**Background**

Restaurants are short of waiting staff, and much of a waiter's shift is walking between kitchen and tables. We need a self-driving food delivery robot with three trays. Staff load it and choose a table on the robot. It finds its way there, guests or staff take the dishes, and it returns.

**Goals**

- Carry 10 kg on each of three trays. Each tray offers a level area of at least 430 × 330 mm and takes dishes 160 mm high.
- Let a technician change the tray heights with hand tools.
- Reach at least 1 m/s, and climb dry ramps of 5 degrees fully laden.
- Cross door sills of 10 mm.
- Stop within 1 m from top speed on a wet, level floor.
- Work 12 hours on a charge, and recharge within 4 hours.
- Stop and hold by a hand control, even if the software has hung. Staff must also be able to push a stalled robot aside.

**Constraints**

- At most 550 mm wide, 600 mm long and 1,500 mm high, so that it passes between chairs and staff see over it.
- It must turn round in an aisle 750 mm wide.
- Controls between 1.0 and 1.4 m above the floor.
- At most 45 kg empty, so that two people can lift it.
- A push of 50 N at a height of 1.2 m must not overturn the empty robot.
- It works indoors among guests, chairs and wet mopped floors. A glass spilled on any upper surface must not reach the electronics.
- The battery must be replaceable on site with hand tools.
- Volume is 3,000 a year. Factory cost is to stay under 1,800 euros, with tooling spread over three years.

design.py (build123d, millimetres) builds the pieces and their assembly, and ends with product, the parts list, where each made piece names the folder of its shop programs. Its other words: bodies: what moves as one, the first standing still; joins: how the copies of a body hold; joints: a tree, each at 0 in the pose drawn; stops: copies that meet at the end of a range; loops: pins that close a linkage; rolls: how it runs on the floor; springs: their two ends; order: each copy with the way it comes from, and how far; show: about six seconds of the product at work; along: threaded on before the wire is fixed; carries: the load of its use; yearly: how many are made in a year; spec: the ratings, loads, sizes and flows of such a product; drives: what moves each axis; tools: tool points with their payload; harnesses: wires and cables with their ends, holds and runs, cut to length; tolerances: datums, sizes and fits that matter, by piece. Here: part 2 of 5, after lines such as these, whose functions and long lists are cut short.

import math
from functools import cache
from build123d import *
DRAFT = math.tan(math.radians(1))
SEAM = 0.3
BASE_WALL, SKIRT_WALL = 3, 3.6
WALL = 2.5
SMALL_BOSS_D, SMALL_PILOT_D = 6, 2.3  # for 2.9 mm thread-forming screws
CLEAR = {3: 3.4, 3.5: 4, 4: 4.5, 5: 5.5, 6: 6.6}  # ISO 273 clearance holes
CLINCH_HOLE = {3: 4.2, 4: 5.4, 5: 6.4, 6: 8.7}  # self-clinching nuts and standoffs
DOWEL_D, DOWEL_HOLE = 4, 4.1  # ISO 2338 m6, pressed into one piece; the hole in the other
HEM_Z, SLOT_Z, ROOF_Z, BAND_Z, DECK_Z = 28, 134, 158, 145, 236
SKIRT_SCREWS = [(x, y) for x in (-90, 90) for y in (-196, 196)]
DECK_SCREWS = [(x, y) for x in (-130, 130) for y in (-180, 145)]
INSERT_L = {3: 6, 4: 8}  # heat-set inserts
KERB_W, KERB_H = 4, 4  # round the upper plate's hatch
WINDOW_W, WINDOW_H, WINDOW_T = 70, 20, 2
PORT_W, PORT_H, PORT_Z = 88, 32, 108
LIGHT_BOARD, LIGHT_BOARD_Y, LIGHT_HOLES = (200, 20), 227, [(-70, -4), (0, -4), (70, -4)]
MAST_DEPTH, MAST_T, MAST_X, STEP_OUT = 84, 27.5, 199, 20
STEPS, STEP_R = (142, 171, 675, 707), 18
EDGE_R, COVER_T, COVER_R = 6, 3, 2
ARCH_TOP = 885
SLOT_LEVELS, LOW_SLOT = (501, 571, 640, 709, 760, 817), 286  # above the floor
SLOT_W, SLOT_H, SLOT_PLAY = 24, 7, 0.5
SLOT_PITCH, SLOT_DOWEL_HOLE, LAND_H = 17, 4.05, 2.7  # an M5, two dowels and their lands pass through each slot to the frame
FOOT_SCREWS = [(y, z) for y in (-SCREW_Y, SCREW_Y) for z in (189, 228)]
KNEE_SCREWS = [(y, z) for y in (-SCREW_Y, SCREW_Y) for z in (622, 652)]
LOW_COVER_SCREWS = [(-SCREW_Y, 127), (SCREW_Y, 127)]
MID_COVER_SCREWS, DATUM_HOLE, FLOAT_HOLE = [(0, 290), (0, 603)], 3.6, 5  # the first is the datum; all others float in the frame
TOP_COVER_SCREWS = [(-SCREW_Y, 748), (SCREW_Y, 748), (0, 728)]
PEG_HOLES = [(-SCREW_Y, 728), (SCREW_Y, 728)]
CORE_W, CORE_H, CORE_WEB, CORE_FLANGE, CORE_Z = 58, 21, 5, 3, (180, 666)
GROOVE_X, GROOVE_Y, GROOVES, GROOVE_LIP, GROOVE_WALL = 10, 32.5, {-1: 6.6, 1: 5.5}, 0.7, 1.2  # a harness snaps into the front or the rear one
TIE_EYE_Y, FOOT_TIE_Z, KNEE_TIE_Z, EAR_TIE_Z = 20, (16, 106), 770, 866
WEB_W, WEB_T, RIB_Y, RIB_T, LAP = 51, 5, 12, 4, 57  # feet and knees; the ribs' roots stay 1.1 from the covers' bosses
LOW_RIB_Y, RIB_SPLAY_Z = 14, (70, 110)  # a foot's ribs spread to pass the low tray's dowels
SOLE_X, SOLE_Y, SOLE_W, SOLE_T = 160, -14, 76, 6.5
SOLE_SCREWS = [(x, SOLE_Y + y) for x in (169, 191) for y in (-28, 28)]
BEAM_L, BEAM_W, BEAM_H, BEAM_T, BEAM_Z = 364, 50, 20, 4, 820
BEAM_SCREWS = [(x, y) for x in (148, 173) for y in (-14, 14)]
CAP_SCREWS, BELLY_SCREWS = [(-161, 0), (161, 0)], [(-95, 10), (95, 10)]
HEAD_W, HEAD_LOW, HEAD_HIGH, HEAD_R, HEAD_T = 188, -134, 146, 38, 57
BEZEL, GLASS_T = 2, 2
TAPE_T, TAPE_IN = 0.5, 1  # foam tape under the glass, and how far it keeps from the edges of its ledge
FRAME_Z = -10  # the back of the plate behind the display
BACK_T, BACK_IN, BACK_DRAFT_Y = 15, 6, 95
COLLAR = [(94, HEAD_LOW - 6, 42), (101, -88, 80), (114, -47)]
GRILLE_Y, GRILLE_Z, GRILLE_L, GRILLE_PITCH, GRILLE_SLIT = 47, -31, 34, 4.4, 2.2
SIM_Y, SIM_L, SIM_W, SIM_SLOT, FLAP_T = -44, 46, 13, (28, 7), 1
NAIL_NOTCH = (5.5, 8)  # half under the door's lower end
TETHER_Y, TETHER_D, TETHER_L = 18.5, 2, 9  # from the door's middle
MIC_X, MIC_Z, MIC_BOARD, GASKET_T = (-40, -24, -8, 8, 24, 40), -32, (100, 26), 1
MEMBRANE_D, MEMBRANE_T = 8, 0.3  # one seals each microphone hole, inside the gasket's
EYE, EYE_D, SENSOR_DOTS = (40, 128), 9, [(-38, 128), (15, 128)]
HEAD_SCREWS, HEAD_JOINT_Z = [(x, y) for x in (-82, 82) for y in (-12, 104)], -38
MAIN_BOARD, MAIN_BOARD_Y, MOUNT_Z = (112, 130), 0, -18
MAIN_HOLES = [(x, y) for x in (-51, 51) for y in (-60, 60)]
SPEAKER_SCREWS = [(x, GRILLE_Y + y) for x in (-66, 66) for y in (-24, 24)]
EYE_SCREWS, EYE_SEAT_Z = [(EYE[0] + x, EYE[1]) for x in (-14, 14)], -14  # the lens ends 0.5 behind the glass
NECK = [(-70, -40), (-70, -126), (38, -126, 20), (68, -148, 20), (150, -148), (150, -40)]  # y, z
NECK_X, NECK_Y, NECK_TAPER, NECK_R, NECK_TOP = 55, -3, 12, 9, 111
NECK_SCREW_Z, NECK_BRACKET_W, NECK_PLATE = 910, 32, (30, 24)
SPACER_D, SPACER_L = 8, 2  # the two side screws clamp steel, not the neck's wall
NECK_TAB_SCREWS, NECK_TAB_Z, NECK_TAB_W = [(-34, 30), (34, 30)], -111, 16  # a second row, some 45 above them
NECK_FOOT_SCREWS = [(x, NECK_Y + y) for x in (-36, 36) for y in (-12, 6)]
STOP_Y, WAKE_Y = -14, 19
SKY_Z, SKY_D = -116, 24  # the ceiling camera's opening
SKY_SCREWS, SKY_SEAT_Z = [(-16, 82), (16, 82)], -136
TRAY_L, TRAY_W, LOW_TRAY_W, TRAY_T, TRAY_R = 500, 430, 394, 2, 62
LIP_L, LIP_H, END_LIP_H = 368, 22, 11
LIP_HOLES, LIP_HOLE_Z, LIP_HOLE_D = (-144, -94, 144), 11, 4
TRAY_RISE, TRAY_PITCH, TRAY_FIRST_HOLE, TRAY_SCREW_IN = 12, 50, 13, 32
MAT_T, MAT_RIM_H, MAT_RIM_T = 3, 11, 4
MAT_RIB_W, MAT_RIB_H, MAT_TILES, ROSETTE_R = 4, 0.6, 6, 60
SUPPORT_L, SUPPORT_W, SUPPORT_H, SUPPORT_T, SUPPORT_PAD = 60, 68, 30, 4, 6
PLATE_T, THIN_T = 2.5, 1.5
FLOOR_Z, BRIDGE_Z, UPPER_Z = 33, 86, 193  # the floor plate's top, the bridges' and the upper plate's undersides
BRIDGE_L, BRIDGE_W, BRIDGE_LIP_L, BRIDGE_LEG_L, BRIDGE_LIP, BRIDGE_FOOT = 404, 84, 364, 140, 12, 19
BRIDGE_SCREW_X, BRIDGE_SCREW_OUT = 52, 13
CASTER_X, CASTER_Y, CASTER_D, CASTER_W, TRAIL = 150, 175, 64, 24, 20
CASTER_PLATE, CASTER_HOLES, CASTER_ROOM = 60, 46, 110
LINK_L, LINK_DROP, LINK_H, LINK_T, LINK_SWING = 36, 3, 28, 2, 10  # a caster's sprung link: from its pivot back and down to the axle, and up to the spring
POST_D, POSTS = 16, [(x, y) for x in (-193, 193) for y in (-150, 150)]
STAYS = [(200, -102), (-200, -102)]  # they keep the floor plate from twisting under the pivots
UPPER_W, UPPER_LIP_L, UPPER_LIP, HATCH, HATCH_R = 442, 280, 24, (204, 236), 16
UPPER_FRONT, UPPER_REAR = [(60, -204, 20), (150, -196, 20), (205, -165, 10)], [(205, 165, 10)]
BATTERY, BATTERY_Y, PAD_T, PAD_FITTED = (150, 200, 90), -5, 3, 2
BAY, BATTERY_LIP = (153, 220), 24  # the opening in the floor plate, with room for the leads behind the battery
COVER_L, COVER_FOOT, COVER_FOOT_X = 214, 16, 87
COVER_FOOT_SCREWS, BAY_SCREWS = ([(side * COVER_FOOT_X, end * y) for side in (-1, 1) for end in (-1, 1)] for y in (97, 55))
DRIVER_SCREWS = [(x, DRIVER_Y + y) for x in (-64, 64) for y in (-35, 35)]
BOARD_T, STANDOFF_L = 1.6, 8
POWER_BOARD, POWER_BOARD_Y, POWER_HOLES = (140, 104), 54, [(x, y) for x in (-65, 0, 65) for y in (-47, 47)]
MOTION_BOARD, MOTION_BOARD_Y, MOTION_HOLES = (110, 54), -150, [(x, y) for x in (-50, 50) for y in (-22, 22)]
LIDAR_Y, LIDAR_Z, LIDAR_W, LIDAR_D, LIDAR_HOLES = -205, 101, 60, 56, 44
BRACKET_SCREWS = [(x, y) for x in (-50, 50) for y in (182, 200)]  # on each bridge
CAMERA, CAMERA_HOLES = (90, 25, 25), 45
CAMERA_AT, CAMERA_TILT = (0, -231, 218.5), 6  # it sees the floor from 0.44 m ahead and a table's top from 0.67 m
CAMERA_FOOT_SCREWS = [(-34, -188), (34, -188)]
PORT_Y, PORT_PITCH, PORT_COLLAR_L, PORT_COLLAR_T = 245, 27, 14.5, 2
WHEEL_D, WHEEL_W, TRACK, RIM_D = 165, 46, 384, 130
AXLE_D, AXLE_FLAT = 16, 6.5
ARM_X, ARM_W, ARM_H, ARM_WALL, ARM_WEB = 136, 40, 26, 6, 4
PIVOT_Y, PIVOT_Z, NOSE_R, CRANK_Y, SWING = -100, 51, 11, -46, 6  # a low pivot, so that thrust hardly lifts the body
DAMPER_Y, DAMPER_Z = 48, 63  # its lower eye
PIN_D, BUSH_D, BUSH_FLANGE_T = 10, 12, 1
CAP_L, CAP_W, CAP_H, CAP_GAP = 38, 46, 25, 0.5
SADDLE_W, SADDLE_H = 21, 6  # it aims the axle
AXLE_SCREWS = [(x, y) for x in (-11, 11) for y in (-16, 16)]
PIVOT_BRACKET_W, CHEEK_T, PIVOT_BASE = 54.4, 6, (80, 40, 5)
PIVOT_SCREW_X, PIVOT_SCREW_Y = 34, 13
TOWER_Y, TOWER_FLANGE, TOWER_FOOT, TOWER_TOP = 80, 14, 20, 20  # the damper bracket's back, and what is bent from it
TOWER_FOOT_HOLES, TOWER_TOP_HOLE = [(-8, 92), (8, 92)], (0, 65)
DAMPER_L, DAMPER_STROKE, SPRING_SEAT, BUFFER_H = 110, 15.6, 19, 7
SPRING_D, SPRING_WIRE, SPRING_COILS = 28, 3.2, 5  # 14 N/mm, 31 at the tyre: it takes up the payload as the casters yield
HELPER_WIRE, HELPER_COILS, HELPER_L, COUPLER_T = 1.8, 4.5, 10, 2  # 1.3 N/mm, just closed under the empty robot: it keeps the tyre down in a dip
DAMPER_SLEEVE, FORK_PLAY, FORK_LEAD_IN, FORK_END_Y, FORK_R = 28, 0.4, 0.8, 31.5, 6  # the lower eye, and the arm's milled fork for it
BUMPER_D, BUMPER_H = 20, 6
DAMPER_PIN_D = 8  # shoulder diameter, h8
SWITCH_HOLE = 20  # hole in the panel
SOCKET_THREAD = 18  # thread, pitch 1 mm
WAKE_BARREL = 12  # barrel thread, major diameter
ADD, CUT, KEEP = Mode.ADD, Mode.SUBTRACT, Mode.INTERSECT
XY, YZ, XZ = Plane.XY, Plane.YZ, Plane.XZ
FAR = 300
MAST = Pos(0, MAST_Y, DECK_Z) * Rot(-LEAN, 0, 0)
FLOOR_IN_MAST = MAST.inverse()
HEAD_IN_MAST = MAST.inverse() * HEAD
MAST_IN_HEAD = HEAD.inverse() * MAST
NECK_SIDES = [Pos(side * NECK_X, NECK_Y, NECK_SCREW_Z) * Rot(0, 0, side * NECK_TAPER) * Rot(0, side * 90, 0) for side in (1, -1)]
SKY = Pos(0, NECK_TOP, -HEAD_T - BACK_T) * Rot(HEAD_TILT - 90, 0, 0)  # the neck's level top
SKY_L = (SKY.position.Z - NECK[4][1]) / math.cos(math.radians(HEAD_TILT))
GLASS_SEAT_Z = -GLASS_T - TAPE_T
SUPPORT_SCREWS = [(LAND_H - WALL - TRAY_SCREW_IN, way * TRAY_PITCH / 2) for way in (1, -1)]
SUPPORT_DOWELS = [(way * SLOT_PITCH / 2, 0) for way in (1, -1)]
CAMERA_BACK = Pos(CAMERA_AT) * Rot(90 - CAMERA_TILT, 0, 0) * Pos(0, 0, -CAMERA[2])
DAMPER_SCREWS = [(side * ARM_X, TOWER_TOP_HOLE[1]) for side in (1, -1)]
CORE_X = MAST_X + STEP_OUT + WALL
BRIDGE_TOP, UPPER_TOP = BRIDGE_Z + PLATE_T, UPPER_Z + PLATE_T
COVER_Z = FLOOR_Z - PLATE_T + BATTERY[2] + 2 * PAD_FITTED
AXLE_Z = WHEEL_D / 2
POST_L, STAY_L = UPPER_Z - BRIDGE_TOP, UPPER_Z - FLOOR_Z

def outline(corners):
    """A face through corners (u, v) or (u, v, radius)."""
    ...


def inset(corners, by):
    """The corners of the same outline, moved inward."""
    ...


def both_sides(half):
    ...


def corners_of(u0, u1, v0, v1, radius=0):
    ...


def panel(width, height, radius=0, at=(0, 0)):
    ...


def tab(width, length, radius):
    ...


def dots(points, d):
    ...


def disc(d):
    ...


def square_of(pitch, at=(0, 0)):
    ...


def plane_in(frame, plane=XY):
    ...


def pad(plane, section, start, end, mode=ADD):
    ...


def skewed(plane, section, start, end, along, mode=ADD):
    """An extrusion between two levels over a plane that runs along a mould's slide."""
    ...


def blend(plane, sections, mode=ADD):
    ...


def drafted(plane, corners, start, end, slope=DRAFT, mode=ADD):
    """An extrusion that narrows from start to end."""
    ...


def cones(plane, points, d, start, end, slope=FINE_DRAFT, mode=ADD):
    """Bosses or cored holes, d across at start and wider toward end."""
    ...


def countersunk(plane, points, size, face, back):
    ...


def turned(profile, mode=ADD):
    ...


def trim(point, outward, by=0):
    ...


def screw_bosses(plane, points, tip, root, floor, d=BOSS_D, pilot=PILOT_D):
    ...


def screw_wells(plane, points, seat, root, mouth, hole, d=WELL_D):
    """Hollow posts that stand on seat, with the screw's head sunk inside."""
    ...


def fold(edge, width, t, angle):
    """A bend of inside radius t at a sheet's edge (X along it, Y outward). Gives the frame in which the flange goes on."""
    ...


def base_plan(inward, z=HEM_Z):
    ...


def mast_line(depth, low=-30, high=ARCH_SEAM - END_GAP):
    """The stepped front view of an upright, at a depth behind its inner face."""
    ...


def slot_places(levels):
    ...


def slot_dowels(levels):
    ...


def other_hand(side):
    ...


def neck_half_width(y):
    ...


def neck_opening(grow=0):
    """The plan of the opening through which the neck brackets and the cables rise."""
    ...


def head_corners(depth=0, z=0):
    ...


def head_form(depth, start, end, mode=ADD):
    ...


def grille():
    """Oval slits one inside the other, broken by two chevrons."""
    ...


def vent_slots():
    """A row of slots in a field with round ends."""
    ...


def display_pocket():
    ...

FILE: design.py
@cache
def make_head_housing():
    pocket = display_pocket()
    board_screws = [(x, MAIN_BOARD_Y + y) for x, y in MAIN_HOLES]
    ledge = GLASS_SEAT_Z - WALL
    with BuildPart() as housing:
        head_form(0, 0, -HEAD_T)
        chamfer(housing.edges().group_by(Axis.Z)[-1], 0.8)
        head_form(WALL, -HEAD_T, ledge, CUT)
        drafted(XY, inset(pocket, -WALL), ledge, FRAME_Z)
        pad(XY, outline(head_corners(BEZEL - 0.2)), GLASS_SEAT_Z, 0, CUT)
        drafted(XY, pocket, GLASS_SEAT_Z, FRAME_Z + WALL, mode=CUT)
        pad(XY, panel(44, 22, 3, (0, -92)), FRAME_Z, 0, CUT)  # the display's socket
        screw_bosses(XY, HEAD_SCREWS, HEAD_JOINT_Z, ledge, HEAD_JOINT_Z + 12)
        cones(XY, HEAD_SCREWS, 4, HEAD_JOINT_Z + 14, GLASS_SEAT_Z, mode=CUT)
        screw_bosses(XY, board_screws + SPEAKER_SCREWS, MOUNT_Z, FRAME_Z, FRAME_Z + 0.6, SMALL_BOSS_D, SMALL_PILOT_D)
        screw_bosses(XY, EYE_SCREWS, EYE_SEAT_Z, ledge, ledge + 1, SMALL_BOSS_D, SMALL_PILOT_D)
        pad(XY, dots([EYE], EYE_D + 0.5), ledge, 0, CUT)
        pad(XY, dots(SENSOR_DOTS, 3), ledge, 0, CUT)
        for side in (1, -1):
            pad(YZ, grille(), side * (HEAD_W / 2 - 4), side * HEAD_W, CUT)
        pad(YZ, panel(SIM_L, SIM_W, 3, (SIM_Y, GRILLE_Z)), HEAD_W / 2 - 0.5, HEAD_W, CUT)
        pad(YZ, panel(*SIM_SLOT, 1, (SIM_Y, GRILLE_Z)), HEAD_W / 2 - 4, HEAD_W, CUT)
        pad(YZ, panel(*NAIL_NOTCH, 1.2, (SIM_Y - SIM_L / 2, GRILLE_Z)), HEAD_W / 2 - 4, HEAD_W, CUT)
        pad(YZ, dots([(SIM_Y + TETHER_Y, GRILLE_Z)], TETHER_D + 0.2), HEAD_W / 2 - 4, HEAD_W, CUT)
        pad(XZ, vent_slots(), -HEAD_LOW - 4, FAR, CUT)
        pad(XZ, dots([(x, MIC_Z) for x in MIC_X], 1.6), -HEAD_HIGH + 4, -FAR, CUT)
    return housing.part


def make_glass_tape():
    """Foam tape, adhesive on both faces. It lets the warm housing grow under the glass."""
    with BuildPart() as tape:
        pad(XY, outline(head_corners(BEZEL + TAPE_IN)), 0, TAPE_T)
        pad(XY, outline(inset(display_pocket(), -TAPE_IN)), 0, TAPE_T, CUT)
        pad(XY, dots([EYE, *SENSOR_DOTS], EYE_D + 3 * TAPE_IN), 0, TAPE_T, CUT)
    return tape.part


def make_card_door():
    with BuildPart() as door:
        pad(XY, panel(SIM_L - 0.6, SIM_W - 0.6, 2.7), 0, FLAP_T)
        pad(XY, panel(SIM_SLOT[0] + 0.4, SIM_SLOT[1] + 0.4, 1.2), -1.4, 0)  # a bung, 0.4 larger than the slot
        chamfer(door.edges().group_by(Axis.Z)[0], 0.3)
        cones(XY, [(TETHER_Y, 0)], TETHER_D - 0.2, -TETHER_L, 0)  # the door hangs by this stem and its bead
        with Locations((TETHER_Y, 0, -TETHER_L)):
            Sphere(0.75 * TETHER_D)
    return door.part


@cache
def head_back_body(depth):
    """All that lies deeper than depth under the head's white back and its neck."""
    rim = -HEAD_T - COVER_T
    with BuildPart() as body:
        pad(YZ, outline(inset(NECK, depth)), -FAR, FAR)
        for side in NECK_SIDES:
            split(bisect_by=Plane(MAST_IN_HEAD * side).offset(-depth), keep=Keep.BOTTOM)
        fillet([edge for edge in body.edges() if abs(edge.center().X) > 10 and edge.center().Z < -50 and -60 < edge.center().Y < NECK[4][0] - 10], NECK_R - depth)
        split(bisect_by=Plane(MAST_IN_HEAD).offset(ARCH_TOP + 0.1 + depth))
        trim((0, 0, rim - 2), (0, 0, 1))
        if depth:
            trim(SKY.position, (0, 1, -DRAFT), depth)
        else:
            split(bisect_by=Plane(SKY), keep=Keep.BOTTOM)
        with BuildPart():
            edge = head_corners(1.1 * depth, -HEAD_T)
            blend(XY, [(-HEAD_T + depth, outline(inset(edge, -0.1))), (rim, outline(edge)), (-HEAD_T - BACK_T + depth, outline(inset(edge, BACK_IN - depth / 2)))])
            trim((0, BACK_DRAFT_Y, SKY.position.Z), (0, DRAFT, -1), depth)
    return body.part


def neck_plan(frame, rows):
    """The neck's outline between two rows (v, radius) of a frame's XY plane."""
    return both_sides([(neck_half_width((HEAD_IN_MAST * frame * Pos(0, v)).position.Y), v, radius) for v, radius in rows])


NECK_SLIDES = ["+X", "-X", "+Y", "-Y"]


def neck_hole(k, reach, mode=ADD):
    """The two screw holes, the well under the ceiling window and the opening at the neck's foot."""
    if k < 2:
        side, out = Plane(MAST_IN_HEAD * NECK_SIDES[k]), (1 - 2 * k, 0, 0)
        skewed(side, panel(*NECK_PLATE, 3), SPACER_L - WALL - 0.1, reach, out, mode)
        for level in (-WALL - 0.2, 0):
            skewed(side, disc(SPACER_D + 0.5), SPACER_L / 2 - WALL, level, out, mode)
    elif k == 2:
        well = neck_plan(XZ.offset(-NECK_TOP - 20).location, [(SKY.position.Z - WALL, 2 * WALL), (NECK[4][1], NECK_R)])
        drafted(XZ, inset(well, WALL), -NECK_TOP - 20, -NECK_TOP, mode=mode)
        cones(XZ, [(0, SKY_Z)], SKY_D, WALL + 1.5 - NECK_TOP, -NECK_TOP, DRAFT, mode)
    else:
        skewed(Plane(MAST_IN_HEAD), outline(neck_opening(0.3)), ARCH_TOP + 0.6 + WALL, ARCH_TOP - reach, (0, -1, 0), mode)


@cache
def head_back_shell():
    with BuildPart() as back:
        pad(XY, outline(both_sides([*COLLAR[:2], (*COLLAR[2], 2)])), -HEAD_T - WALL, -HEAD_T)
        add(head_back_body(0))
        add(head_back_body(WALL), mode=CUT)
        screw_wells(XY, HEAD_SCREWS, HEAD_JOINT_Z, -HEAD_T - BACK_T + 1, -HEAD_T - BACK_T, CLEAR[3.5], 7.4)
        pad(XY, dots([(0, STOP_Y)], 16.2), NECK[1][1] - 1, -HEAD_T, CUT)  # 16 mm panel hole
        pad(XY, dots([(0, WAKE_Y)], 12.2), NECK[1][1] - 1, -HEAD_T, CUT)  # 12 mm panel hole
        screw_bosses(XY, SKY_SCREWS, SKY_SEAT_Z, NECK[4][1] + 2, NECK[4][1] + WALL, SMALL_BOSS_D, SMALL_PILOT_D)
        cones(XY, NECK_TAB_SCREWS, 10, NECK_TAB_Z, NECK[1][1] + 2)
        pad(XY, dots(NECK_TAB_SCREWS, 5), NECK_TAB_Z - INSERT_L[4], NECK_TAB_Z, CUT)  # M4 heat-set inserts
        cones(XY, NECK_TAB_SCREWS, 4.8, NECK[1][1] + WALL, NECK_TAB_Z - INSERT_L[4], mode=CUT)
    return back.part


def make_head_back():
    with BuildPart() as back:
        add(head_back_shell())
        for k in range(len(NECK_SLIDES)):
            neck_hole(k, 1, CUT)
    return back.part


def make_ceiling_window():
    with BuildPart() as window:
        pad(XY, outline(neck_plan(SKY, [(0.6, 1), (SKY_L, NECK_R)])), 0, WINDOW_T)
    return window.part


# Trays


def tray_holes(low):
    x = MAST_X + (0 if low else STEP_OUT) - TRAY_SCREW_IN
    rows = [-TRAY_PITCH / 2, TRAY_PITCH / 2] if low else [TRAY_FIRST_HOLE + k * TRAY_PITCH for k in range(3)]
    return [(side * x, y) for y in rows for side in (1, -1)]


def tray(width, holes):
    t = TRAY_T
    with BuildPart() as part:
        pad(XY, panel(width - 4 * t, TRAY_L - 4 * t, TRAY_R - t), 0, t)
        for turn, reach, length, height in ((0, TRAY_L, width - TRAY_L + LIP_L - 20, END_LIP_H), (90, width, LIP_L, LIP_H)):
            for way in (0, 180):
                lip = fold(Rot(0, 0, turn + way) * Pos(0, reach / 2 - 2 * t), length, t, 90)
                pad(Plane(lip), tab(length, height - 2 * t, 2), 0, t)
        pad(XY, dots(holes, CLEAR[4]), 0, t, CUT)
        pad(YZ, dots([(y, LIP_HOLE_Z) for y in LIP_HOLES], LIP_HOLE_D), -FAR, FAR, CUT)
    return part.part


def make_tray():
    return tray(TRAY_W, tray_holes(False))


def make_low_tray():
    return tray(LOW_TRAY_W, tray_holes(True))


def mat_ribs(width):
    """A chequer of ribbed tiles round a rosette."""
    across, along = (width - 50) / MAT_TILES, (TRAY_L - 50) / MAT_TILES
    steps = [k - (MAT_TILES - 1) / 2 for k in range(MAT_TILES)]
    tiles = [(i, j) for i in steps for j in steps if max(abs(i), abs(j)) > 1]
    with BuildSketch() as sketch:
        with Locations(*[(i * across, j * along) for i, j in tiles if (i + j) % 2]):
            with GridLocations(across / 5, 0, 5, 1):
                Rectangle(MAT_RIB_W, along - 6)
        with Locations(*[(i * across, j * along) for i, j in tiles if not (i + j) % 2]):
            with GridLocations(0, along / 6, 1, 6):
                Rectangle(across - 6, MAT_RIB_W)
        with PolarLocations(ROSETTE_R * 2 / 3, 20):
            Rectangle(ROSETTE_R / 2, MAT_RIB_W)
        Circle(ROSETTE_R / 4)
        Circle(ROSETTE_R / 4 - MAT_RIB_W, mode=CUT)
        RectangleRounded(width - 30, TRAY_L - 30, TRAY_R - 13, mode=KEEP)
    return sketch.sketch


def tray_mat(width, holes):
    x, y = width / 2 - TRAY_T - SEAM, TRAY_L / 2 - TRAY_T - SEAM
    edge = corners_of(-x, x, -y, y, TRAY_R)
    with BuildPart() as part:
        drafted(XY, edge, 0, MAT_RIM_H)
        chamfer(part.edges().group_by(Axis.Z)[0], 1.5)
        drafted(XY, inset(edge, MAT_RIM_T), MAT_RIM_H, MAT_T, 5 * DRAFT, CUT)
        fillet(part.edges().group_by(Axis.Z)[-1], 1.2)
        pad(XY, dots(holes, 10), 0, 2.2, CUT)  # room for the screws' heads
        extrude(XY.offset(MAT_T) * mat_ribs(width), amount=MAT_RIB_H, dir=(0, 0, 1), clean=False)
    return part.part


def make_tray_mat():
    return tray_mat(TRAY_W, tray_holes(False))


def make_low_tray_mat():
    return tray_mat(LOW_TRAY_W, tray_holes(True))


@cache
def tray_support_casting():
    """The origin is on its back, between the two lands that bear on the frame and keep it clear of the liner; the tray lies toward -X."""
    top, half, land = TRAY_RISE, SUPPORT_W / 2, SLOT_H / 2 - SLOT_PLAY
    with BuildPart() as support:
        pad(XZ, outline([(0, top), (-SUPPORT_L, top), (-SUPPORT_L, top - SUPPORT_PAD - 2.5, 2), (-SUPPORT_T - 2, top - SUPPORT_H + 0.2, 2), (0, top - SUPPORT_H)]), -half, half)
        pad(XY, outline([(0, -half), (0, half), (-SUPPORT_L, half - 1, 1), (-SUPPORT_L, 1 - half, 1)]), top - SUPPORT_H, top, KEEP)
        drafted(YZ, corners_of(4.5 - half, half - 4.5, -SUPPORT_H, top - SUPPORT_PAD, 1.5), -SUPPORT_T, -SUPPORT_L, -1.2 * DRAFT, CUT)
        fillet(support.edges().filter_by_position(Axis.X, -SUPPORT_T - 0.01, -SUPPORT_T + 0.01).sort_by(Axis.Z)[1:], 1)
        for side in (1, -1):
            drafted(YZ, corners_of(side * (CLEAR[5] / 2 + 0.5), side * (SLOT_W / 2 - SLOT_PLAY), -land, land, land - 0.2), 0, LAND_H, 1.5 * DRAFT)
        cones(YZ, [(0, 0)], CLEAR[5], 0, -SUPPORT_T, 2 * DRAFT, CUT)
    return support.part


def make_tray_support():
    with BuildPart() as support:
        add(tray_support_casting())
        pad(XY, dots(SUPPORT_SCREWS, 4), TRAY_RISE - SUPPORT_PAD, TRAY_RISE, CUT)  # M4
        pad(YZ, dots(SUPPORT_DOWELS, DOWEL_D), -SUPPORT_T, LAND_H, CUT)  # H7
    return support.part


# The frame inside the uprights and the arch


def core_section():
    """A channel with a groove for a harness outside each flange."""
    with BuildSketch() as sketch:
        add(panel(CORE_H, CORE_W, at=(CORE_H / 2, 0)))
        add(panel(CORE_H, CORE_W - 2 * CORE_FLANGE, at=(CORE_WEB + CORE_H / 2, 0)), mode=CUT)
        for way, d in GROOVES.items():
            with Locations((GROOVE_X, way * (GROOVE_Y - 1))):
                RectangleRounded(d + 2 * GROOVE_WALL, d + 2 * GROOVE_WALL + 2, 1.5)
            with Locations((GROOVE_X, way * GROOVE_Y)):
                Circle(d / 2, mode=CUT)
                Rectangle(d, d - 2 * GROOVE_LIP, align=(Align.MIN, Align.CENTER), mode=CUT)
    return sketch.sketch


def on_mast(points):
    """Points (y, z) of the floor's frame, in the uprights' frame."""
    places = [(FLOOR_IN_MAST * Pos(0, y, z)).position for y, z in points]
    return [(place.Y, place.Z) for place in places]


def upright_core(side):
    with BuildPart() as core:
        pad(XY, core_section(), *CORE_Z)
        pad(YZ, dots(on_mast(slot_places(SLOT_LEVELS)), 5), 0, CORE_WEB, CUT)  # M5
        pad(YZ, dots(on_mast(slot_dowels(SLOT_LEVELS)), SLOT_DOWEL_HOLE), 0, CORE_WEB, CUT)
        for screw, d in zip(MID_COVER_SCREWS, (DATUM_HOLE, CLEAR[4])):
            pad(YZ, dots([screw], d), 0, CORE_WEB, CUT)
        countersunk(YZ, FOOT_SCREWS + KNEE_SCREWS, 4, 0, CORE_WEB)
        other_hand(side)
    return core.part


def make_left_core():
    return upright_core(1)


def make_right_core():
    return upright_core(-1)


def web_line(depth, knee, beyond=0):
    """The cranked front view of a foot's or a knee's web, from below, at a depth behind its inner face."""
    near, far, shift = MAST_X + WALL + depth, CORE_X + CORE_WEB + depth, 0.35 * depth
    if knee:
        return [(far, CORE_Z[1] - LAP - beyond), (far, STEPS[2] - 1 + shift, STEP_R + depth), (near, STEPS[3] + shift, STEP_R - depth), (near, BEAM_Z + beyond)]
    return [(near, -50 - beyond), (near, STEPS[0] - 1 - shift, STEP_R - depth), (far, STEPS[1] + 2 - shift, STEP_R + depth), (far, CORE_Z[0] + LAP + beyond)]


def cranked_bar(knee):
    """The web and the two ribs that carry an upright past a step."""
    web = web_line(0, knee)
    low, high = web[0][1], web[-1][1]
    crest = mast_line(MAST_T - COVER_T - 1)
    crest = [(crest[3][0], low), *crest[3:5], (crest[4][0], high - 22, 10), (crest[4][0] - 12, high)] if knee else [(crest[1][0], low), *crest[1:3], (crest[2][0], high)]
    rib = [(RIB_Y, low - 5), (RIB_Y, high + 5)] if knee else [(LOW_RIB_Y, low - 5), *zip((LOW_RIB_Y, RIB_Y), RIB_SPLAY_Z), (RIB_Y, high + 5)]
    with BuildPart() as bar:
        for way in (1, -1):
            flanks = [(way * y + edge * (RIB_T / 2 + 0.5), z) for edge in (1, -1) for y, z in rib[::edge]]
            drafted(YZ, flanks, MAST_X, CORE_X + CORE_H + 1, 1.2 * DRAFT)
        pad(XZ, outline(web_line(2, knee) + crest[::-1]), -FAR, FAR, KEEP)
        pad(XZ, outline(web + web_line(WEB_T, knee)[::-1]), -WEB_W, WEB_W)
        for way in (1, -1):
            trim((CORE_X + CORE_WEB, way * (WEB_W / 2 + 0.2), 0), (-DRAFT, way, 0))
        for lean in (-DRAFT, DRAFT):
            trim((CORE_X + CORE_WEB + WEB_T, 0, low + 0.1 if knee else high - 0.1), (2 * lean, 0, -1 if knee else 1))
        back = XZ * outline(web_line(WEB_T, knee) + web_line(WEB_T - 1, knee)[::-1])
        beside_ribs = [edge for edge in bar.edges() if RIB_Y - RIB_T < abs(edge.center().Y) < LOW_RIB_Y + RIB_T and edge.length > RIB_T + 1]
        fillet([edge for edge in beside_ribs if back.distance_to(((edge @ 0.5).X, 0, (edge @ 0.5).Z)) < 0.01], 0.8)
        pad(YZ, dots(TOP_COVER_SCREWS if knee else LOW_COVER_SCREWS, FLOAT_HOLE), MAST_X, FAR, CUT)
        for z in [KNEE_TIE_Z] if knee else FOOT_TIE_Z:  # eyes for cable ties, each with a channel under the liner
            for way in (1, -1):
                drafted(YZ, corners_of(way * (TIE_EYE_Y - 3), way * WEB_W, z - 3, z + 3, 2), MAST_X + WALL, MAST_X + WALL + 1.5, 5 * DRAFT, CUT)
                cones(YZ, [(way * TIE_EYE_Y, z)], CLEAR[4], MAST_X + WALL + WEB_T, MAST_X + WALL, 2 * DRAFT, CUT)
    return bar.part


def cast_flange(y, width, face, thickness, stations):
    """A flange with one flat face, which thins each way from the die's parting."""
    parting = MAST_X + WALL + WEB_T
    less = [(x, DRAFT * abs(x - parting)) for x in stations]
    with BuildPart(mode=Mode.PRIVATE) as flange:
        pad(XY, outline([(x, y - width / 2 + d) for x, d in less] + [(x, y + width / 2 - d) for x, d in less[::-1]]), face, face + thickness)
        pad(XZ, outline([(x, face + thickness - math.copysign(d, thickness)) for x, d in less] + [(stations[-1], face - thickness), (stations[0], face - thickness)]), -FAR, FAR, KEEP)
    add(flange.part)


def foot_sole():
    cast_flange(SOLE_Y, SOLE_W, UPPER_TOP, SOLE_T, (SOLE_X, MAST_X + WALL + WEB_T, MAST_X + MAST_T - COVER_T - 1))


def knee_flange():
    cast_flange(0, WEB_W + 0.4, BEAM_Z, -SOLE_T, (BEAM_SCREWS[0][0] - 9, MAST_X + WALL + WEB_T))


@cache
def foot_casting(side):
    with BuildPart() as foot:
        add(MAST * cranked_bar(False))
        trim((0, 0, UPPER_TOP + 1), (0, 0, -1))
        foot_sole()
        for y in (SOLE_Y - LOW_RIB_Y, SOLE_Y + LOW_RIB_Y):  # gussets
            blend(YZ, [(SOLE_X + 2, outline(corners_of(y - 1.3, y + 1.3, UPPER_TOP + 1, UPPER_TOP + 8))), (MAST_X + WALL + 1, outline(corners_of(y - 2.2, y + 2.2, UPPER_TOP + 1, DECK_Z - 6)))])
        cones(XY, SOLE_SCREWS, CLEAR[6], UPPER_TOP + SOLE_T, UPPER_TOP, 2 * DRAFT, CUT)
        other_hand(side)
    return foot.part


def upright_foot(side):
    with BuildPart() as foot:
        add(foot_casting(side))
        pad(YZ, dots(slot_dowels([LOW_SLOT]), SLOT_DOWEL_HOLE), -FAR, FAR, CUT)
        pad(YZ, dots(slot_places([LOW_SLOT]), 5), -FAR, FAR, CUT)  # M5
        pad(plane_in(MAST, YZ), dots(FOOT_SCREWS, 4), -FAR, FAR, CUT)  # M4
    return foot.part


def make_left_foot():
    return upright_foot(1)


def make_right_foot():
    return upright_foot(-1)


@cache
def knee_casting():
    with BuildPart() as knee:
        add(cranked_bar(True))
        knee_flange()
        cones(XY, CAP_SCREWS[1:], CLEAR[4], BEAM_Z - SOLE_T, BEAM_Z, 2 * DRAFT, CUT)
        cones(YZ, PEG_HOLES, CLEAR[3.5] - 0.6, MAST_X + 0.5, MAST_X + WALL, 4 * DRAFT)  # pegs that locate the liner
    return knee.part


def make_knee():
    with BuildPart() as knee:
        add(knee_casting())
        pad(YZ, dots(KNEE_SCREWS, 4), MAST_X, FAR, CUT)  # M4
        pad(XY, dots(BEAM_SCREWS, 5), BEAM_Z - SOLE_T, BEAM_Z, CUT)  # M5
    return knee.part


def make_arch_beam():
    with BuildPart() as beam:
        pad(YZ, panel(BEAM_W, BEAM_H, at=(0, BEAM_H / 2)), -BEAM_L / 2, BEAM_L / 2)
        pad(XY, panel(BEAM_L, BEAM_W - 2 * BEAM_T), BEAM_T, BEAM_H, CUT)
        pad(XY, dots(both_sides(BEAM_SCREWS), CLEAR[5]), 0, BEAM_T, CUT)
        pad(XY, dots(CAP_SCREWS, CLEAR[3.5]), 0, BEAM_T, CUT)
        pad(XY, dots(BELLY_SCREWS + NECK_FOOT_SCREWS, 4), 0, BEAM_T, CUT)  # M4
    return beam.part

def neck_bracket(side):
    """Its ear carries a side screw's nut and, higher up, a tab that lies on a boss of the neck's back."""
    t, half = PLATE_T, NECK_BRACKET_W / 2
    edge = Pos(NECK_X, NECK_Y) * Rot(0, 0, NECK_TAPER - 90) * Pos(0, -WALL - 2 * t)
    seat = Plane(Pos(0, 0, -BEAM_Z - BEAM_T) * HEAD_IN_MAST).offset(NECK_TAB_Z)
    rise, hole = NECK_SCREW_Z - BEAM_Z - BEAM_T - 2 * t, seat.from_local_coords((*NECK_TAB_SCREWS[1], 0))
    with BuildPart() as bracket:
        pad(Plane(edge * Rot(0, 0, 180)), outline([(-half, 0), (half, 0), (half, 26, 4), (5 - half, 26, 4)]), 0, t)
        pad(XY, dots([screw for screw in NECK_FOOT_SCREWS if screw[0] > 0], CLEAR[4]), 0, t, CUT)
        ear = Plane(fold(edge, NECK_BRACKET_W, t, 90))
        hinge = ear.offset(2 * t).intersect(seat.offset(2 * t))
        root = hinge.position + hinge.direction * hinge.direction.dot(hole - hinge.position) - ear.z_dir * 2 * t
        bend = Plane(root, x_dir=ear.z_dir.cross(seat.z_dir), z_dir=ear.z_dir).location
        low, high = (tuple(ear.to_local_coords((bend * Pos(way * NECK_TAB_W / 2, 0)).position))[:2] for way in (-1, 1))
        pad(ear, outline([(half, 0), (-half, 0), (-half, low[1]), low, high, (0, high[1], 6), (half, rise + 12, 12)]), 0, t)
        pad(ear, dots([(0, rise)], CLINCH_HOLE[5]), 0, t, CUT)
        pad(ear, dots([(7 - half, EAR_TIE_Z - NECK_SCREW_Z + rise)], 5), 0, t, CUT)  # for a cable tie
        flap = Plane(fold(bend, NECK_TAB_W, t, ear.z_dir.get_angle(seat.z_dir)))
        reach = flap.to_local_coords(hole).Y
        pad(flap, tab(NECK_TAB_W, reach + 6, 4), 0, t)
        pad(flap, dots([(0, reach)], CLEAR[4]), 0, t, CUT)
        other_hand(side)
    return bracket.part


def make_left_neck_bracket():
    return neck_bracket(1)


def make_right_neck_bracket():
    return neck_bracket(-1)


# Chassis

CASTERS = [(x, y) for y in (-CASTER_Y, CASTER_Y) for x in (CASTER_X, -CASTER_X)]
BRIDGE_SCREWS = [(x, end * CASTER_Y + way * (BRIDGE_W / 2 + BRIDGE_SCREW_OUT)) for end in (-1, 1) for way in (-1, 1) for x in (-BRIDGE_SCREW_X, BRIDGE_SCREW_X)]
PIVOT_HOLES, PIVOT_DOWEL_HOLES = both_sides([(PIVOT_SCREW_X, -PIVOT_SCREW_Y), (PIVOT_SCREW_X, PIVOT_SCREW_Y)]), both_sides([(PIVOT_SCREW_X, 0)])
PIVOT_SCREWS, PIVOT_DOWELS = (both_sides([(ARM_X + x, PIVOT_Y + y) for x, y in holes]) for holes in (PIVOT_HOLES, PIVOT_DOWEL_HOLES))
TOWER_SCREWS = both_sides([(ARM_X + x, y) for x, y in TOWER_FOOT_HOLES])
POWER_SCREWS = [(x, POWER_BOARD_Y + y) for x, y in POWER_HOLES]
MOTION_SCREWS = [(x, MOTION_BOARD_Y + y) for x, y in MOTION_HOLES]


@cache
def floor_plate_blank():
    with BuildPart() as plate:
        pad(XY, base_plan(SKIRT_WALL + 1), 0, PLATE_T)
        pad(XY, dots(CASTERS, CASTER_ROOM), 0, PLATE_T, CUT)
        for side in (1, -1):
            pad(XY, panel(WHEEL_W + 10, WHEEL_D - 10, 8, (side * TRACK / 2, 0)), 0, PLATE_T, CUT)
        pad(XY, panel(*BAY, 2), 0, PLATE_T, CUT)
        for points, d in (
            (BRIDGE_SCREWS + PIVOT_SCREWS + TOWER_SCREWS, CLINCH_HOLE[5]),
            (COVER_FOOT_SCREWS, CLINCH_HOLE[4]),
            (BAY_SCREWS, CLEAR[4]),
            (STAYS, CLEAR[6]),
        ):
            pad(XY, dots(points, d), 0, PLATE_T, CUT)
    return plate.part


def make_floor_plate():
    with BuildPart() as plate:
        add(floor_plate_blank())
        pad(XY, dots(PIVOT_DOWELS, DOWEL_HOLE), 0, PLATE_T, CUT)  # H7
    return plate.part


def make_caster_bridge():
    t = PLATE_T
    leg = BRIDGE_Z - FLOOR_Z - 3 * t
    with BuildPart() as bridge:
        pad(XY, panel(BRIDGE_L, BRIDGE_W - 4 * t, 12), 0, t)
        for turn in (0, 180):
            wall = fold(Rot(0, 0, turn) * Pos(0, BRIDGE_W / 2 - 2 * t), BRIDGE_LIP_L, t, -90)
            pad(Plane(wall), outline(both_sides([(BRIDGE_LIP_L / 2, 0), (BRIDGE_LIP_L / 2, BRIDGE_LIP, 4), (BRIDGE_LEG_L / 2, BRIDGE_LIP, 10), (BRIDGE_LEG_L / 2, leg)])), 0, t)
            foot = Plane(fold(wall * Pos(0, leg), BRIDGE_LEG_L, t, 90))
            pad(foot, tab(BRIDGE_LEG_L, BRIDGE_FOOT, 4), 0, t)
            pad(foot, dots(both_sides([(BRIDGE_SCREW_X, BRIDGE_SCREW_OUT - t)]), CLEAR[5]), 0, t, CUT)
        pad(XY, dots(both_sides(square_of(CASTER_HOLES, (CASTER_X, 0))), CLINCH_HOLE[5]), 0, t, CUT)
        for points, d in ((POSTS, CLEAR[6]), (SKIRT_SCREWS + BRACKET_SCREWS, CLINCH_HOLE[4])):
            pad(XY, dots([(x, y - CASTER_Y) for x, y in points if y > 0], d), 0, t, CUT)
    return bridge.part


POST_THREAD, POST_DRILLED = 14, 18


def tapped_bar(length):
    with BuildPart() as post:
        pad(XY, disc(POST_D), 0, length)
        chamfer(post.edges().filter_by(GeomType.CIRCLE), 0.5)
        for end in (XY, Plane((0, 0, length), z_dir=(0, 0, -1))):
            pad(end, disc(6), 0, POST_THREAD, CUT)  # M6
            pad(end, disc(5), 0, POST_DRILLED, CUT)
    return post.part


def make_post():
    return tapped_bar(POST_L)


def make_stay():
    return tapped_bar(STAY_L)


def make_upper_plate():
    t, x = PLATE_T, UPPER_W / 2 - 2 * PLATE_T
    with BuildPart() as plate:
        pad(XY, outline(both_sides([*UPPER_FRONT, (x, -UPPER_LIP_L / 2), (x, UPPER_LIP_L / 2), *UPPER_REAR])), 0, t)
        for turn in (90, -90):
            pad(Plane(fold(Rot(0, 0, turn) * Pos(0, x), UPPER_LIP_L, t, -90)), tab(UPPER_LIP_L, UPPER_LIP, 6), 0, t)
        pad(XY, panel(*HATCH, HATCH_R), 0, t, CUT)
        for points, d in (
            (POSTS + STAYS, CLEAR[6]),
            (DAMPER_SCREWS, CLEAR[5]),
            (CAMERA_FOOT_SCREWS, CLEAR[4]),
            (both_sides(SOLE_SCREWS), CLINCH_HOLE[6]),
            (DECK_SCREWS, CLINCH_HOLE[4]),
            (MOTION_SCREWS, CLINCH_HOLE[3]),
        ):
            pad(XY, dots(points, d), 0, t, CUT)
    return plate.part


def make_hatch_kerb():
    """Closed-cell foam, adhesive on one face. It keeps drips out of the hatch, and the leads off its edge."""
    hatch = corners_of(-HATCH[0] / 2, HATCH[0] / 2, -HATCH[1] / 2, HATCH[1] / 2, HATCH_R)
    with BuildPart() as kerb:
        pad(XY, outline(inset(hatch, -KERB_W)), 0, KERB_H)
        pad(XY, outline(hatch), 0, KERB_H, CUT)
    return kerb.part


def hat_legs(width, length, height, foot, holes):
    """Two legs of thin sheet under a top of that outer width, their feet turned outward."""
    t = THIN_T
    for turn in (90, -90):
        leg = fold(Rot(0, 0, turn) * Pos(0, width / 2 - 2 * t), length, t, -90)
        pad(Plane(leg), outline(corners_of(-length / 2, length / 2, 0, height - 3 * t)), 0, t)
        pad(Plane(fold(leg * Pos(0, height - 3 * t), length, t, 90)), tab(length, foot, 3), 0, t)
    pad(XY, dots(holes, CLEAR[4]), -height, t - height, CUT)


def make_battery_cover():
    t, width, height = THIN_T, BATTERY[0] - 2, COVER_Z - FLOOR_Z
    with BuildPart() as cover:
        pad(XY, panel(width, COVER_L), 0, t)
        hat_legs(width + 4 * t, COVER_L, height, COVER_FOOT, COVER_FOOT_SCREWS)
        pad(XY, dots(BAY_SCREWS, CLINCH_HOLE[4]), -height, t - height, CUT)
        pad(XY, dots(POWER_SCREWS, CLINCH_HOLE[3]), 0, t, CUT)
        pad(XY, dots(DRIVER_SCREWS, 3), 0, t, CUT)  # flush studs, so that nothing points at the battery
    return cover.part


def make_battery_tray():
    """It closes the floor plate's opening from below, and the battery comes out on it, between its two lips."""
    t, reach = PLATE_T, BATTERY[1] / 2 + 0.5 - PLATE_T
    with BuildPart() as part:
        pad(XY, panel(BATTERY[0] - 4, 2 * reach, at=(0, BATTERY_Y)), 0, t)
        pad(XY, panel(2 * COVER_FOOT_X + 16, 160, 6), 0, t)
        for turn in (0, 180):
            lip = fold(Pos(0, BATTERY_Y) * Rot(0, 0, turn) * Pos(0, reach), BATTERY[0] - 4, t, 90)
            pad(Plane(lip), tab(BATTERY[0] - 4, BATTERY_LIP, 10), 0, t)
        pad(XY, dots(BAY_SCREWS, CLEAR[4]), 0, t, CUT)
    return part.part


def make_battery_pad():
    with BuildPart() as foam:
        pad(XY, panel(BATTERY[0] - 40, BATTERY[1] - 40, 8), 0, PAD_T)
    return foam.part


def make_lidar_bracket():
    with BuildPart() as bracket:
        pad(XY, panel(LIDAR_W + 8, LIDAR_W + 2), 0, THIN_T)
        hat_legs(LIDAR_W + 8 + 4 * THIN_T, LIDAR_W + 2, LIDAR_Z - THIN_T - BRIDGE_TOP, 20, [(x, -y - LIDAR_Y) for x, y in BRACKET_SCREWS])
        pad(XY, dots(square_of(LIDAR_HOLES), CLEAR[3]), 0, THIN_T, CUT)
    return bracket.part


def make_port_bracket():
    t, width = THIN_T, PORT_W + 30
    edge = Pos(0, PORT_Y - 2 * t)
    with BuildPart() as bracket:
        pad(Plane(edge * Rot(0, 0, 180)), tab(width, PORT_Y - CASTER_Y - 2, 4), 0, t)
        pad(XY, dots(BRACKET_SCREWS, CLEAR[4]), 0, t, CUT)
        face, rise = Plane(fold(edge, width, t, 90)), PORT_Z - BRIDGE_TOP - 2 * t
        pad(face, tab(width, rise + PORT_H / 2 + 2, 12), 0, t)
        for x, d in ((-PORT_PITCH, WAKE_BARREL), (0, SWITCH_HOLE), (PORT_PITCH, SOCKET_THREAD)):  # brake release, main switch, charge socket
            pad(face, dots([(x, rise)], d + 0.2), 0, t, CUT)
    return bracket.part


def make_camera_bracket():
    """It hangs under the upper plate's nose, and its flange leans back behind the depth camera."""
    t, width, tilt, back = THIN_T, CAMERA[0] - 6, math.radians(CAMERA_TILT), CAMERA_BACK.position
    rise = (back.Z - UPPER_Z - t - 2 * t * math.sin(tilt)) / math.cos(tilt)
    edge = Pos(0, back.Y - rise * math.sin(tilt) + 2 * t * math.cos(tilt))
    with BuildPart() as bracket:
        pad(Plane(edge), tab(width, 34, 4), 0, t)
        pad(XY, dots(CAMERA_FOOT_SCREWS, CLINCH_HOLE[4]), 0, t, CUT)
        face = Plane(fold(edge * Rot(0, 0, 180), width, t, 90 + CAMERA_TILT))
        pad(face, tab(width, rise + 9, 4), 0, t)
        pad(face, dots(both_sides([(CAMERA_HOLES / 2, rise)]), CLEAR[3]), 0, t, CUT)
    return bracket.part


# Suspension

NOSE_Z, EYE_Z = PIVOT_Z - AXLE_Z, DAMPER_Z - AXLE_Z  # the arm's origin is on the wheel's axis
PIN_RISE = PIVOT_Z - FLOOR_Z


def pivot_bracket_section():
    (width, _, base), outer, top = PIVOT_BASE, PIVOT_BRACKET_W / 2, PIN_RISE + NOSE_R
    return outline(both_sides([(width / 2, 0, 0.5), (width / 2, base, 1), (outer, base, 2), (outer, top, 1), (outer - CHEEK_T, top, 2), (outer - CHEEK_T, base, 1)]))


def make_pivot_bracket():
    _, length, base = PIVOT_BASE
    with BuildPart() as bracket:
        pad(XZ, pivot_bracket_section(), -length / 2, length / 2)
        pad(YZ, dots([(0, PIN_RISE)], PIN_D), -PIVOT_BRACKET_W, PIVOT_BRACKET_W, CUT)  # H7, in line
        pad(XY, dots(PIVOT_HOLES, CLEAR[5]), 0, base, CUT)
        pad(XY, dots(PIVOT_DOWEL_HOLES, DOWEL_D), 0, base, CUT)  # H7
    return bracket.part


def make_damper_bracket():
    """A channel that stands between the floor plate and the upper plate. It lies on its back here: Y runs up it, Z forward."""
    t, back = PLATE_T, ARM_W - 4 * PLATE_T
    eye, reach, low, high = DAMPER_Z + DAMPER_L - FLOOR_Z, TOWER_Y - DAMPER_Y - 2 * t, 2 * t + 3, STAY_L - 2 * t - 3
    cheek = [(low, 0), (high, 0), (high, reach + 12, 8), (eye - 12, reach + 12, 8), (eye - 50, TOWER_FLANGE - 2 * t, 10), (low, TOWER_FLANGE - 2 * t, 3)]
    with BuildPart() as bracket:
        pad(XY, outline(corners_of(-back / 2, back / 2, 2 * t, STAY_L - 2 * t)), 0, t)
        for side in (1, -1):
            flange = Plane(fold(Rot(0, 0, side * 90) * Pos(side * (low + high) / 2, back / 2), high - low, t, 90) * Pos(-side * (low + high) / 2, 0))
            pad(flange, outline([(side * u, *rest) for u, *rest in cheek]), 0, t)
            pad(flange, dots([(side * eye, reach)], DAMPER_PIN_D + 0.2), 0, t, CUT)
        top = Plane(fold(Pos(0, STAY_L - 2 * t), back, t, 90))
        pad(top, tab(back, TOWER_TOP, 4), 0, t)
        pad(top, dots([(0, TOWER_Y - TOWER_TOP_HOLE[1] - 2 * t)], CLINCH_HOLE[5]), 0, t, CUT)
        foot = Plane(fold(Pos(0, 2 * t) * Rot(0, 0, 180), back, t, -90))
        pad(foot, tab(back, TOWER_FOOT, 4), 0, t)
        pad(foot, dots([(x, y - TOWER_Y - t) for x, y in TOWER_FOOT_HOLES], CLEAR[5]), 0, t, CUT)
    return bracket.part


ARM_TOP, ARM_INNER = EYE_Z + ARM_H / 2, ARM_W / 2 - ARM_WALL + 0.6
FORK_HALF = (DAMPER_SLEEVE + FORK_PLAY) / 2
ARM_FORKS = [(ARM_INNER, -130, -88), (FORK_HALF, 30, 80)]  # half width below, from, to; the draft leaves the damper's fork its milling stock
ARM_POCKETS = [(-84, CRANK_Y - 2), (CRANK_Y + 2, -2), (2, 26)]  # from, to
ARM_BORES, CORED_UNDER = [(PIVOT_Y, NOSE_Z, BUSH_D), (DAMPER_Y, EYE_Z, DAMPER_PIN_D)], 1.6


def arm_side():
    """The arm's side view: level under the axle, and cranked down to the pivot."""
    with BuildSketch() as sketch:
        with BuildLine():
            Polyline((PIVOT_Y, NOSE_Z - NOSE_R), (CRANK_Y, ARM_TOP - ARM_H), (DAMPER_Y, ARM_TOP - ARM_H))
            CenterArc((DAMPER_Y, EYE_Z), ARM_H / 2, -90, 180)
            Polyline((DAMPER_Y, ARM_TOP), (CRANK_Y, ARM_TOP), (PIVOT_Y, NOSE_Z + NOSE_R))
            CenterArc((PIVOT_Y, NOSE_Z), NOSE_R, 90, 180)
        make_face()
    return sketch.sketch


def arm_pockets():
    low = NOSE_Z - NOSE_R - 2
    with BuildPart() as pockets:
        for front, back in ARM_POCKETS:
            drafted(XY, corners_of(-ARM_INNER, ARM_INNER, front, back, 2), low, ARM_TOP - ARM_WEB, 1.2 * DRAFT)
        trim((0, CRANK_Y, ARM_TOP), (0, NOSE_Z + NOSE_R - ARM_TOP, CRANK_Y - PIVOT_Y), ARM_WEB)
        fillet([edge for face in pockets.faces() if face.normal_at().Z > 0.9 for edge in face.edges()], 1)
        for half, front, back in ARM_FORKS:
            drafted(XY, corners_of(-half, half, front, back, 2), low, ARM_TOP + 1, 1.2 * DRAFT)
    return pockets.part


def axle_section(play=0):
    with BuildSketch() as sketch:
        Circle((AXLE_D + play) / 2)
        add(outline(corners_of(-AXLE_D, AXLE_D, -AXLE_D, -AXLE_FLAT)), mode=CUT)
    return sketch.sketch


@cache
def swing_arm_casting():
    with BuildPart() as arm:
        pad(YZ, arm_side(), -ARM_W / 2, ARM_W / 2)
        pad(YZ, outline(both_sides([(SADDLE_W / 2, ARM_TOP), (SADDLE_W / 2 - 0.3, ARM_TOP + SADDLE_H, 0.8)])), -ARM_W / 2, ARM_W / 2)
        pad(YZ, axle_section(0.1), -ARM_W, ARM_W, CUT)
        add(arm_pockets(), mode=CUT)
        cones(XY, AXLE_SCREWS, 9.5, ARM_TOP - 11, ARM_TOP - 1, 2 * DRAFT)
        cones(XY, AXLE_SCREWS, 3.2, ARM_TOP, ARM_TOP - 11, 1.5 * DRAFT, CUT)
        for side in (1, -1):
            for y, z, d in ARM_BORES:
                cones(YZ, [(y, z)], d - CORED_UNDER, side * (ARM_INNER - 2), side * ARM_W / 2, 2 * DRAFT, CUT)
    return arm.part


def make_swing_arm():
    fork = corners_of(-FORK_HALF, FORK_HALF, FORK_END_Y, ARM_FORKS[1][2], FORK_R)
    with BuildPart() as arm:
        add(swing_arm_casting())
        pad(XY, outline(fork), ARM_TOP - ARM_H, ARM_TOP, CUT)
        drafted(XY, fork, ARM_TOP - FORK_LEAD_IN, ARM_TOP + FORK_LEAD_IN, -1, CUT)
        for y, z, d in ARM_BORES:
            pad(YZ, dots([(y, z)], d), -ARM_W, ARM_W, CUT)  # H7
        pad(XY, dots(AXLE_SCREWS, 5), -AXLE_FLAT - ARM_H / 2, -AXLE_FLAT, CUT)  # M5
    return arm.part


def axle_cap_section():
    sole, relief = CAP_GAP - AXLE_FLAT, SADDLE_W / 2 + CAP_GAP
    with BuildSketch() as sketch:
        add(outline(both_sides([(relief, sole + SADDLE_H, 1), (relief, sole, 0.5), (CAP_W / 2, sole, 1), (CAP_W / 2, sole + CAP_H - CAP_GAP, 2)])))
        Circle(AXLE_D / 2, mode=CUT)
    return sketch.sketch


def make_axle_cap():
    with BuildPart() as cap:
        pad(YZ, axle_cap_section(), -CAP_L / 2, CAP_L / 2)
        pad(XY, dots(AXLE_SCREWS, CLEAR[5]), -CAP_H, CAP_H, CUT)
    return cap.part


PIN_HEAD, PIN_HEAD_H, PIN_THREAD_L, PIN_RELIEF, PIN_PLAY, PIN_FLATS = 15, 5, 13, (6.4, 2.5), 0.04, 13


def make_pivot_pin():
    """A shoulder pin with an M8 end; the origin is under its head."""
    r, shoulder = (PIN_D - PIN_PLAY) / 2, -PIVOT_BRACKET_W
    tip, neck, relief = shoulder - PIN_THREAD_L, PIN_RELIEF[0] / 2, shoulder - PIN_RELIEF[1]
    with BuildPart() as pin:
        turned([(0, tip), (3.2, tip), (4, tip + 0.8), (4, relief), (neck, relief), (neck, shoulder), (r - 0.5, shoulder), (r, shoulder + 0.5), (r, 0), (PIN_HEAD / 2, 0), (PIN_HEAD / 2, PIN_HEAD_H), (0, PIN_HEAD_H)])
        pad(XY, panel(PIN_HEAD + 2, PIN_FLATS), tip, PIN_HEAD_H, KEEP)
    return pin.part


# Circuit boards


def bare_board(size, holes):
    with BuildPart() as board:
        pad(XY, panel(*size, 2), 0, BOARD_T)
        if holes:
            pad(XY, dots(holes, 3.2), 0, BOARD_T, CUT)
    return board.part


def make_power_board():
    return bare_board(POWER_BOARD, POWER_HOLES)


def make_motion_board():
    return bare_board(MOTION_BOARD, MOTION_HOLES)


def make_main_board():
    return bare_board(MAIN_BOARD, MAIN_HOLES)


def make_light_board():
    return bare_board(LIGHT_BOARD, LIGHT_HOLES)


def make_microphone_board():
    with BuildPart() as board:
        add(bare_board(MIC_BOARD, []))
        pad(XY, dots([(x, 0) for x in MIC_X], 0.5), 0, BOARD_T, CUT)  # sound ports
    return board.part


def make_microphone_gasket():
    """Foam tape, adhesive on both faces."""
    with BuildPart() as gasket:
        pad(XY, panel(*MIC_BOARD, 2), 0, GASKET_T)
        pad(XY, dots([(x, 0) for x in MIC_X], MEMBRANE_D + 2 * SEAM), 0, GASKET_T, CUT)
    return gasket.part


# Bought units

AXLE_SHOULDER = ARM_X + ARM_W / 2 - TRACK / 2  # along the axle from the tyre's middle
AXLE_END = AXLE_SHOULDER - ARM_W - 4
HUB_BEARING, HUB_BEARING_Z = (17, 35, 10), 11  # 6003
BRAKE_D, BRAKE_Z = 74, (-8, 11)  # inside the stator


def make_hub_stator():
    # The leads leave through a bore in the axle, which is drawn solid
    shoulder, seat = AXLE_SHOULDER, HUB_BEARING[0] / 2
    with BuildPart() as stator:
        turned([(0, AXLE_END), (AXLE_D / 2 - 0.5, AXLE_END), (AXLE_D / 2, AXLE_END + 0.5), (AXLE_D / 2, shoulder), (seat, shoulder), (seat, 20), (0, 20)])
        pad(XY, disc(21), -HUB_BEARING_Z, HUB_BEARING_Z)
        pad(XY, disc(80), -HUB_BEARING_Z, BRAKE_Z[0])
        turned(corners_of(38, 45, -12, 12))
        with PolarLocations(51, 27):  # wound teeth
            Box(14, 7, 28)
        pad(XY, outline(corners_of(AXLE_FLAT, AXLE_D, -AXLE_D, AXLE_D)), AXLE_END, shoulder, CUT)
    return stator.part


def make_hub_brake():
    # Magnet, springs and friction disc are drawn as one
    with BuildPart() as brake:
        turned(corners_of(10.5, BRAKE_D / 2, *BRAKE_Z))
    return brake.part


def make_hub_rotor():
    half, seat, end = WHEEL_W / 2, HUB_BEARING[1] / 2, HUB_BEARING_Z + HUB_BEARING[2]
    with BuildPart() as rotor:
        outside = [(15, -half), (24, -half), (28, 3 - half), (RIM_D / 2, 3 - half), (RIM_D / 2, half - 3), (28, half - 3), (24, half), (0, half)]
        inside = [(0, end + 0.5), (15, end + 0.5), (15, end), (seat, end), (seat, 12), (22, 12), (22, 16), (59, 16), (59, -16), (22, -16), (22, -12), (seat, -12), (seat, -end), (15, -end)]
        turned(outside + inside)
    return rotor.part


def make_hub_bearing_inner():
    # Balls, cage and seals are drawn as part of the two rings
    with BuildPart() as ring:
        turned(corners_of(HUB_BEARING[0] / 2, 12.95, 0, HUB_BEARING[2]))
    return ring.part


def make_hub_bearing_outer():
    with BuildPart() as ring:
        turned(corners_of(13, HUB_BEARING[1] / 2, 0, HUB_BEARING[2]))
    return ring.part


def make_tyre():
    half = WHEEL_W / 2
    with BuildPart() as tyre:
        turned([(RIM_D / 2, -half), (WHEEL_D / 2, -half, 9), (WHEEL_D / 2, half, 9), (RIM_D / 2, half)])
        for z in (-8, 8):
            turned(corners_of(WHEEL_D / 2 - 2, WHEEL_D, z - 1.5, z + 1.5), CUT)
    return tyre.part


def damper_eye(z, sleeve):
    pad(YZ, dots([(0, z)], 17), -6, 6)
    pad(YZ, dots([(0, z)], 12), -sleeve / 2, sleeve / 2)
    pad(YZ, dots([(0, z)], DAMPER_PIN_D + 0.04), -sleeve, sleeve, CUT)


PISTON_Z, PISTON_SPARE, DAMPER_BODY_L = (39, 44), 2, 66


def make_damper_body():
    seat = SPRING_D / 2 + 1
    with BuildPart() as body:
        turned([(0, 5), (5, 5), (5, 12), (9, 14), (9, SPRING_SEAT - 3), (seat, SPRING_SEAT - 3), (seat, SPRING_SEAT), (10, SPRING_SEAT), (10, DAMPER_BODY_L), (0, DAMPER_BODY_L)])
        pad(XY, disc(16.1), PISTON_Z[0] - DAMPER_STROKE - PISTON_SPARE, PISTON_Z[1] + DAMPER_STROKE + PISTON_SPARE, CUT)
        pad(XY, disc(6.1), PISTON_Z[1], DAMPER_L, CUT)
        damper_eye(0, DAMPER_SLEEVE)
    return body.part


def make_damper_rod():
    seat = DAMPER_L - SPRING_SEAT
    with BuildPart() as rod:
        pad(XY, disc(16), *PISTON_Z)
        pad(XY, disc(6), PISTON_Z[1], seat)
        pad(XY, disc(20), seat - 3, seat)
        pad(XY, disc(SPRING_D + 2), seat, seat + 3)
        pad(XY, disc(10), seat, DAMPER_L - 5)
        damper_eye(DAMPER_L, ARM_W - 2 * PLATE_T - 0.5)
    return rod.part


def make_damper_buffer():
    with BuildPart() as buffer:
        turned([(3, 0), (3, -BUFFER_H), (7, -BUFFER_H, 1), (9, 0)])
    return buffer.part


def damper_coil(length, wire, coils):
    # Its closed and ground end coils are left off
    height, radius = length - wire, (SPRING_D - wire) / 2
    with BuildPart() as spring:
        with BuildLine():
            coil = Helix(height / coils, height, radius, center=(0, 0, wire / 2))
        with BuildSketch(Plane(coil @ 0, z_dir=coil % 0)):
            Circle(wire / 2)
        sweep(path=coil, is_frenet=True)
    return spring.part


MAIN_SPRING_Z = SPRING_SEAT + HELPER_L + COUPLER_T


def make_damper_spring():
    return damper_coil(DAMPER_L - SPRING_SEAT - MAIN_SPRING_Z, SPRING_WIRE, SPRING_COILS)


def make_helper_spring():
    return damper_coil(HELPER_L, HELPER_WIRE, HELPER_COILS)


def make_spring_coupler():
    """It slides on the damper's body between the two springs."""
    with BuildPart() as coupler:
        turned(corners_of(10.1, SPRING_D / 2 + 1, 0, COUPLER_T))
    return coupler.part


def make_bumper():
    with BuildPart() as bumper:
        turned([(0, 0), (BUMPER_D / 2, 0), (BUMPER_D / 2 - 2, BUMPER_H, 2), (0, BUMPER_H)])
    return bumper.part


CASTER_AXLE = (TRAIL, CASTER_D / 2 - BRIDGE_Z)  # from the top of the caster's plate
LINK_PIVOT = (TRAIL - LINK_L, CASTER_AXLE[1] + LINK_DROP)
CASTER_SPRING_Z = LINK_PIVOT[1] + LINK_H
LINK_X = CASTER_W / 2 + 2
CASTER_CHEEK_X = LINK_X + LINK_T + 0.1


def make_caster_plate():
    with BuildPart() as plate:
        pad(XY, panel(CASTER_PLATE, CASTER_PLATE, 6), -PLATE_T, 0)
        turned([(0, -1), (19, -1), (19, -7), (6, -7), (6, -10.2), (12, -10.2), (12, -14), (0, -14)])  # the two ball races
        pad(XY, dots(square_of(CASTER_HOLES), CLEAR[5]), -PLATE_T, 0, CUT)
    return plate.part
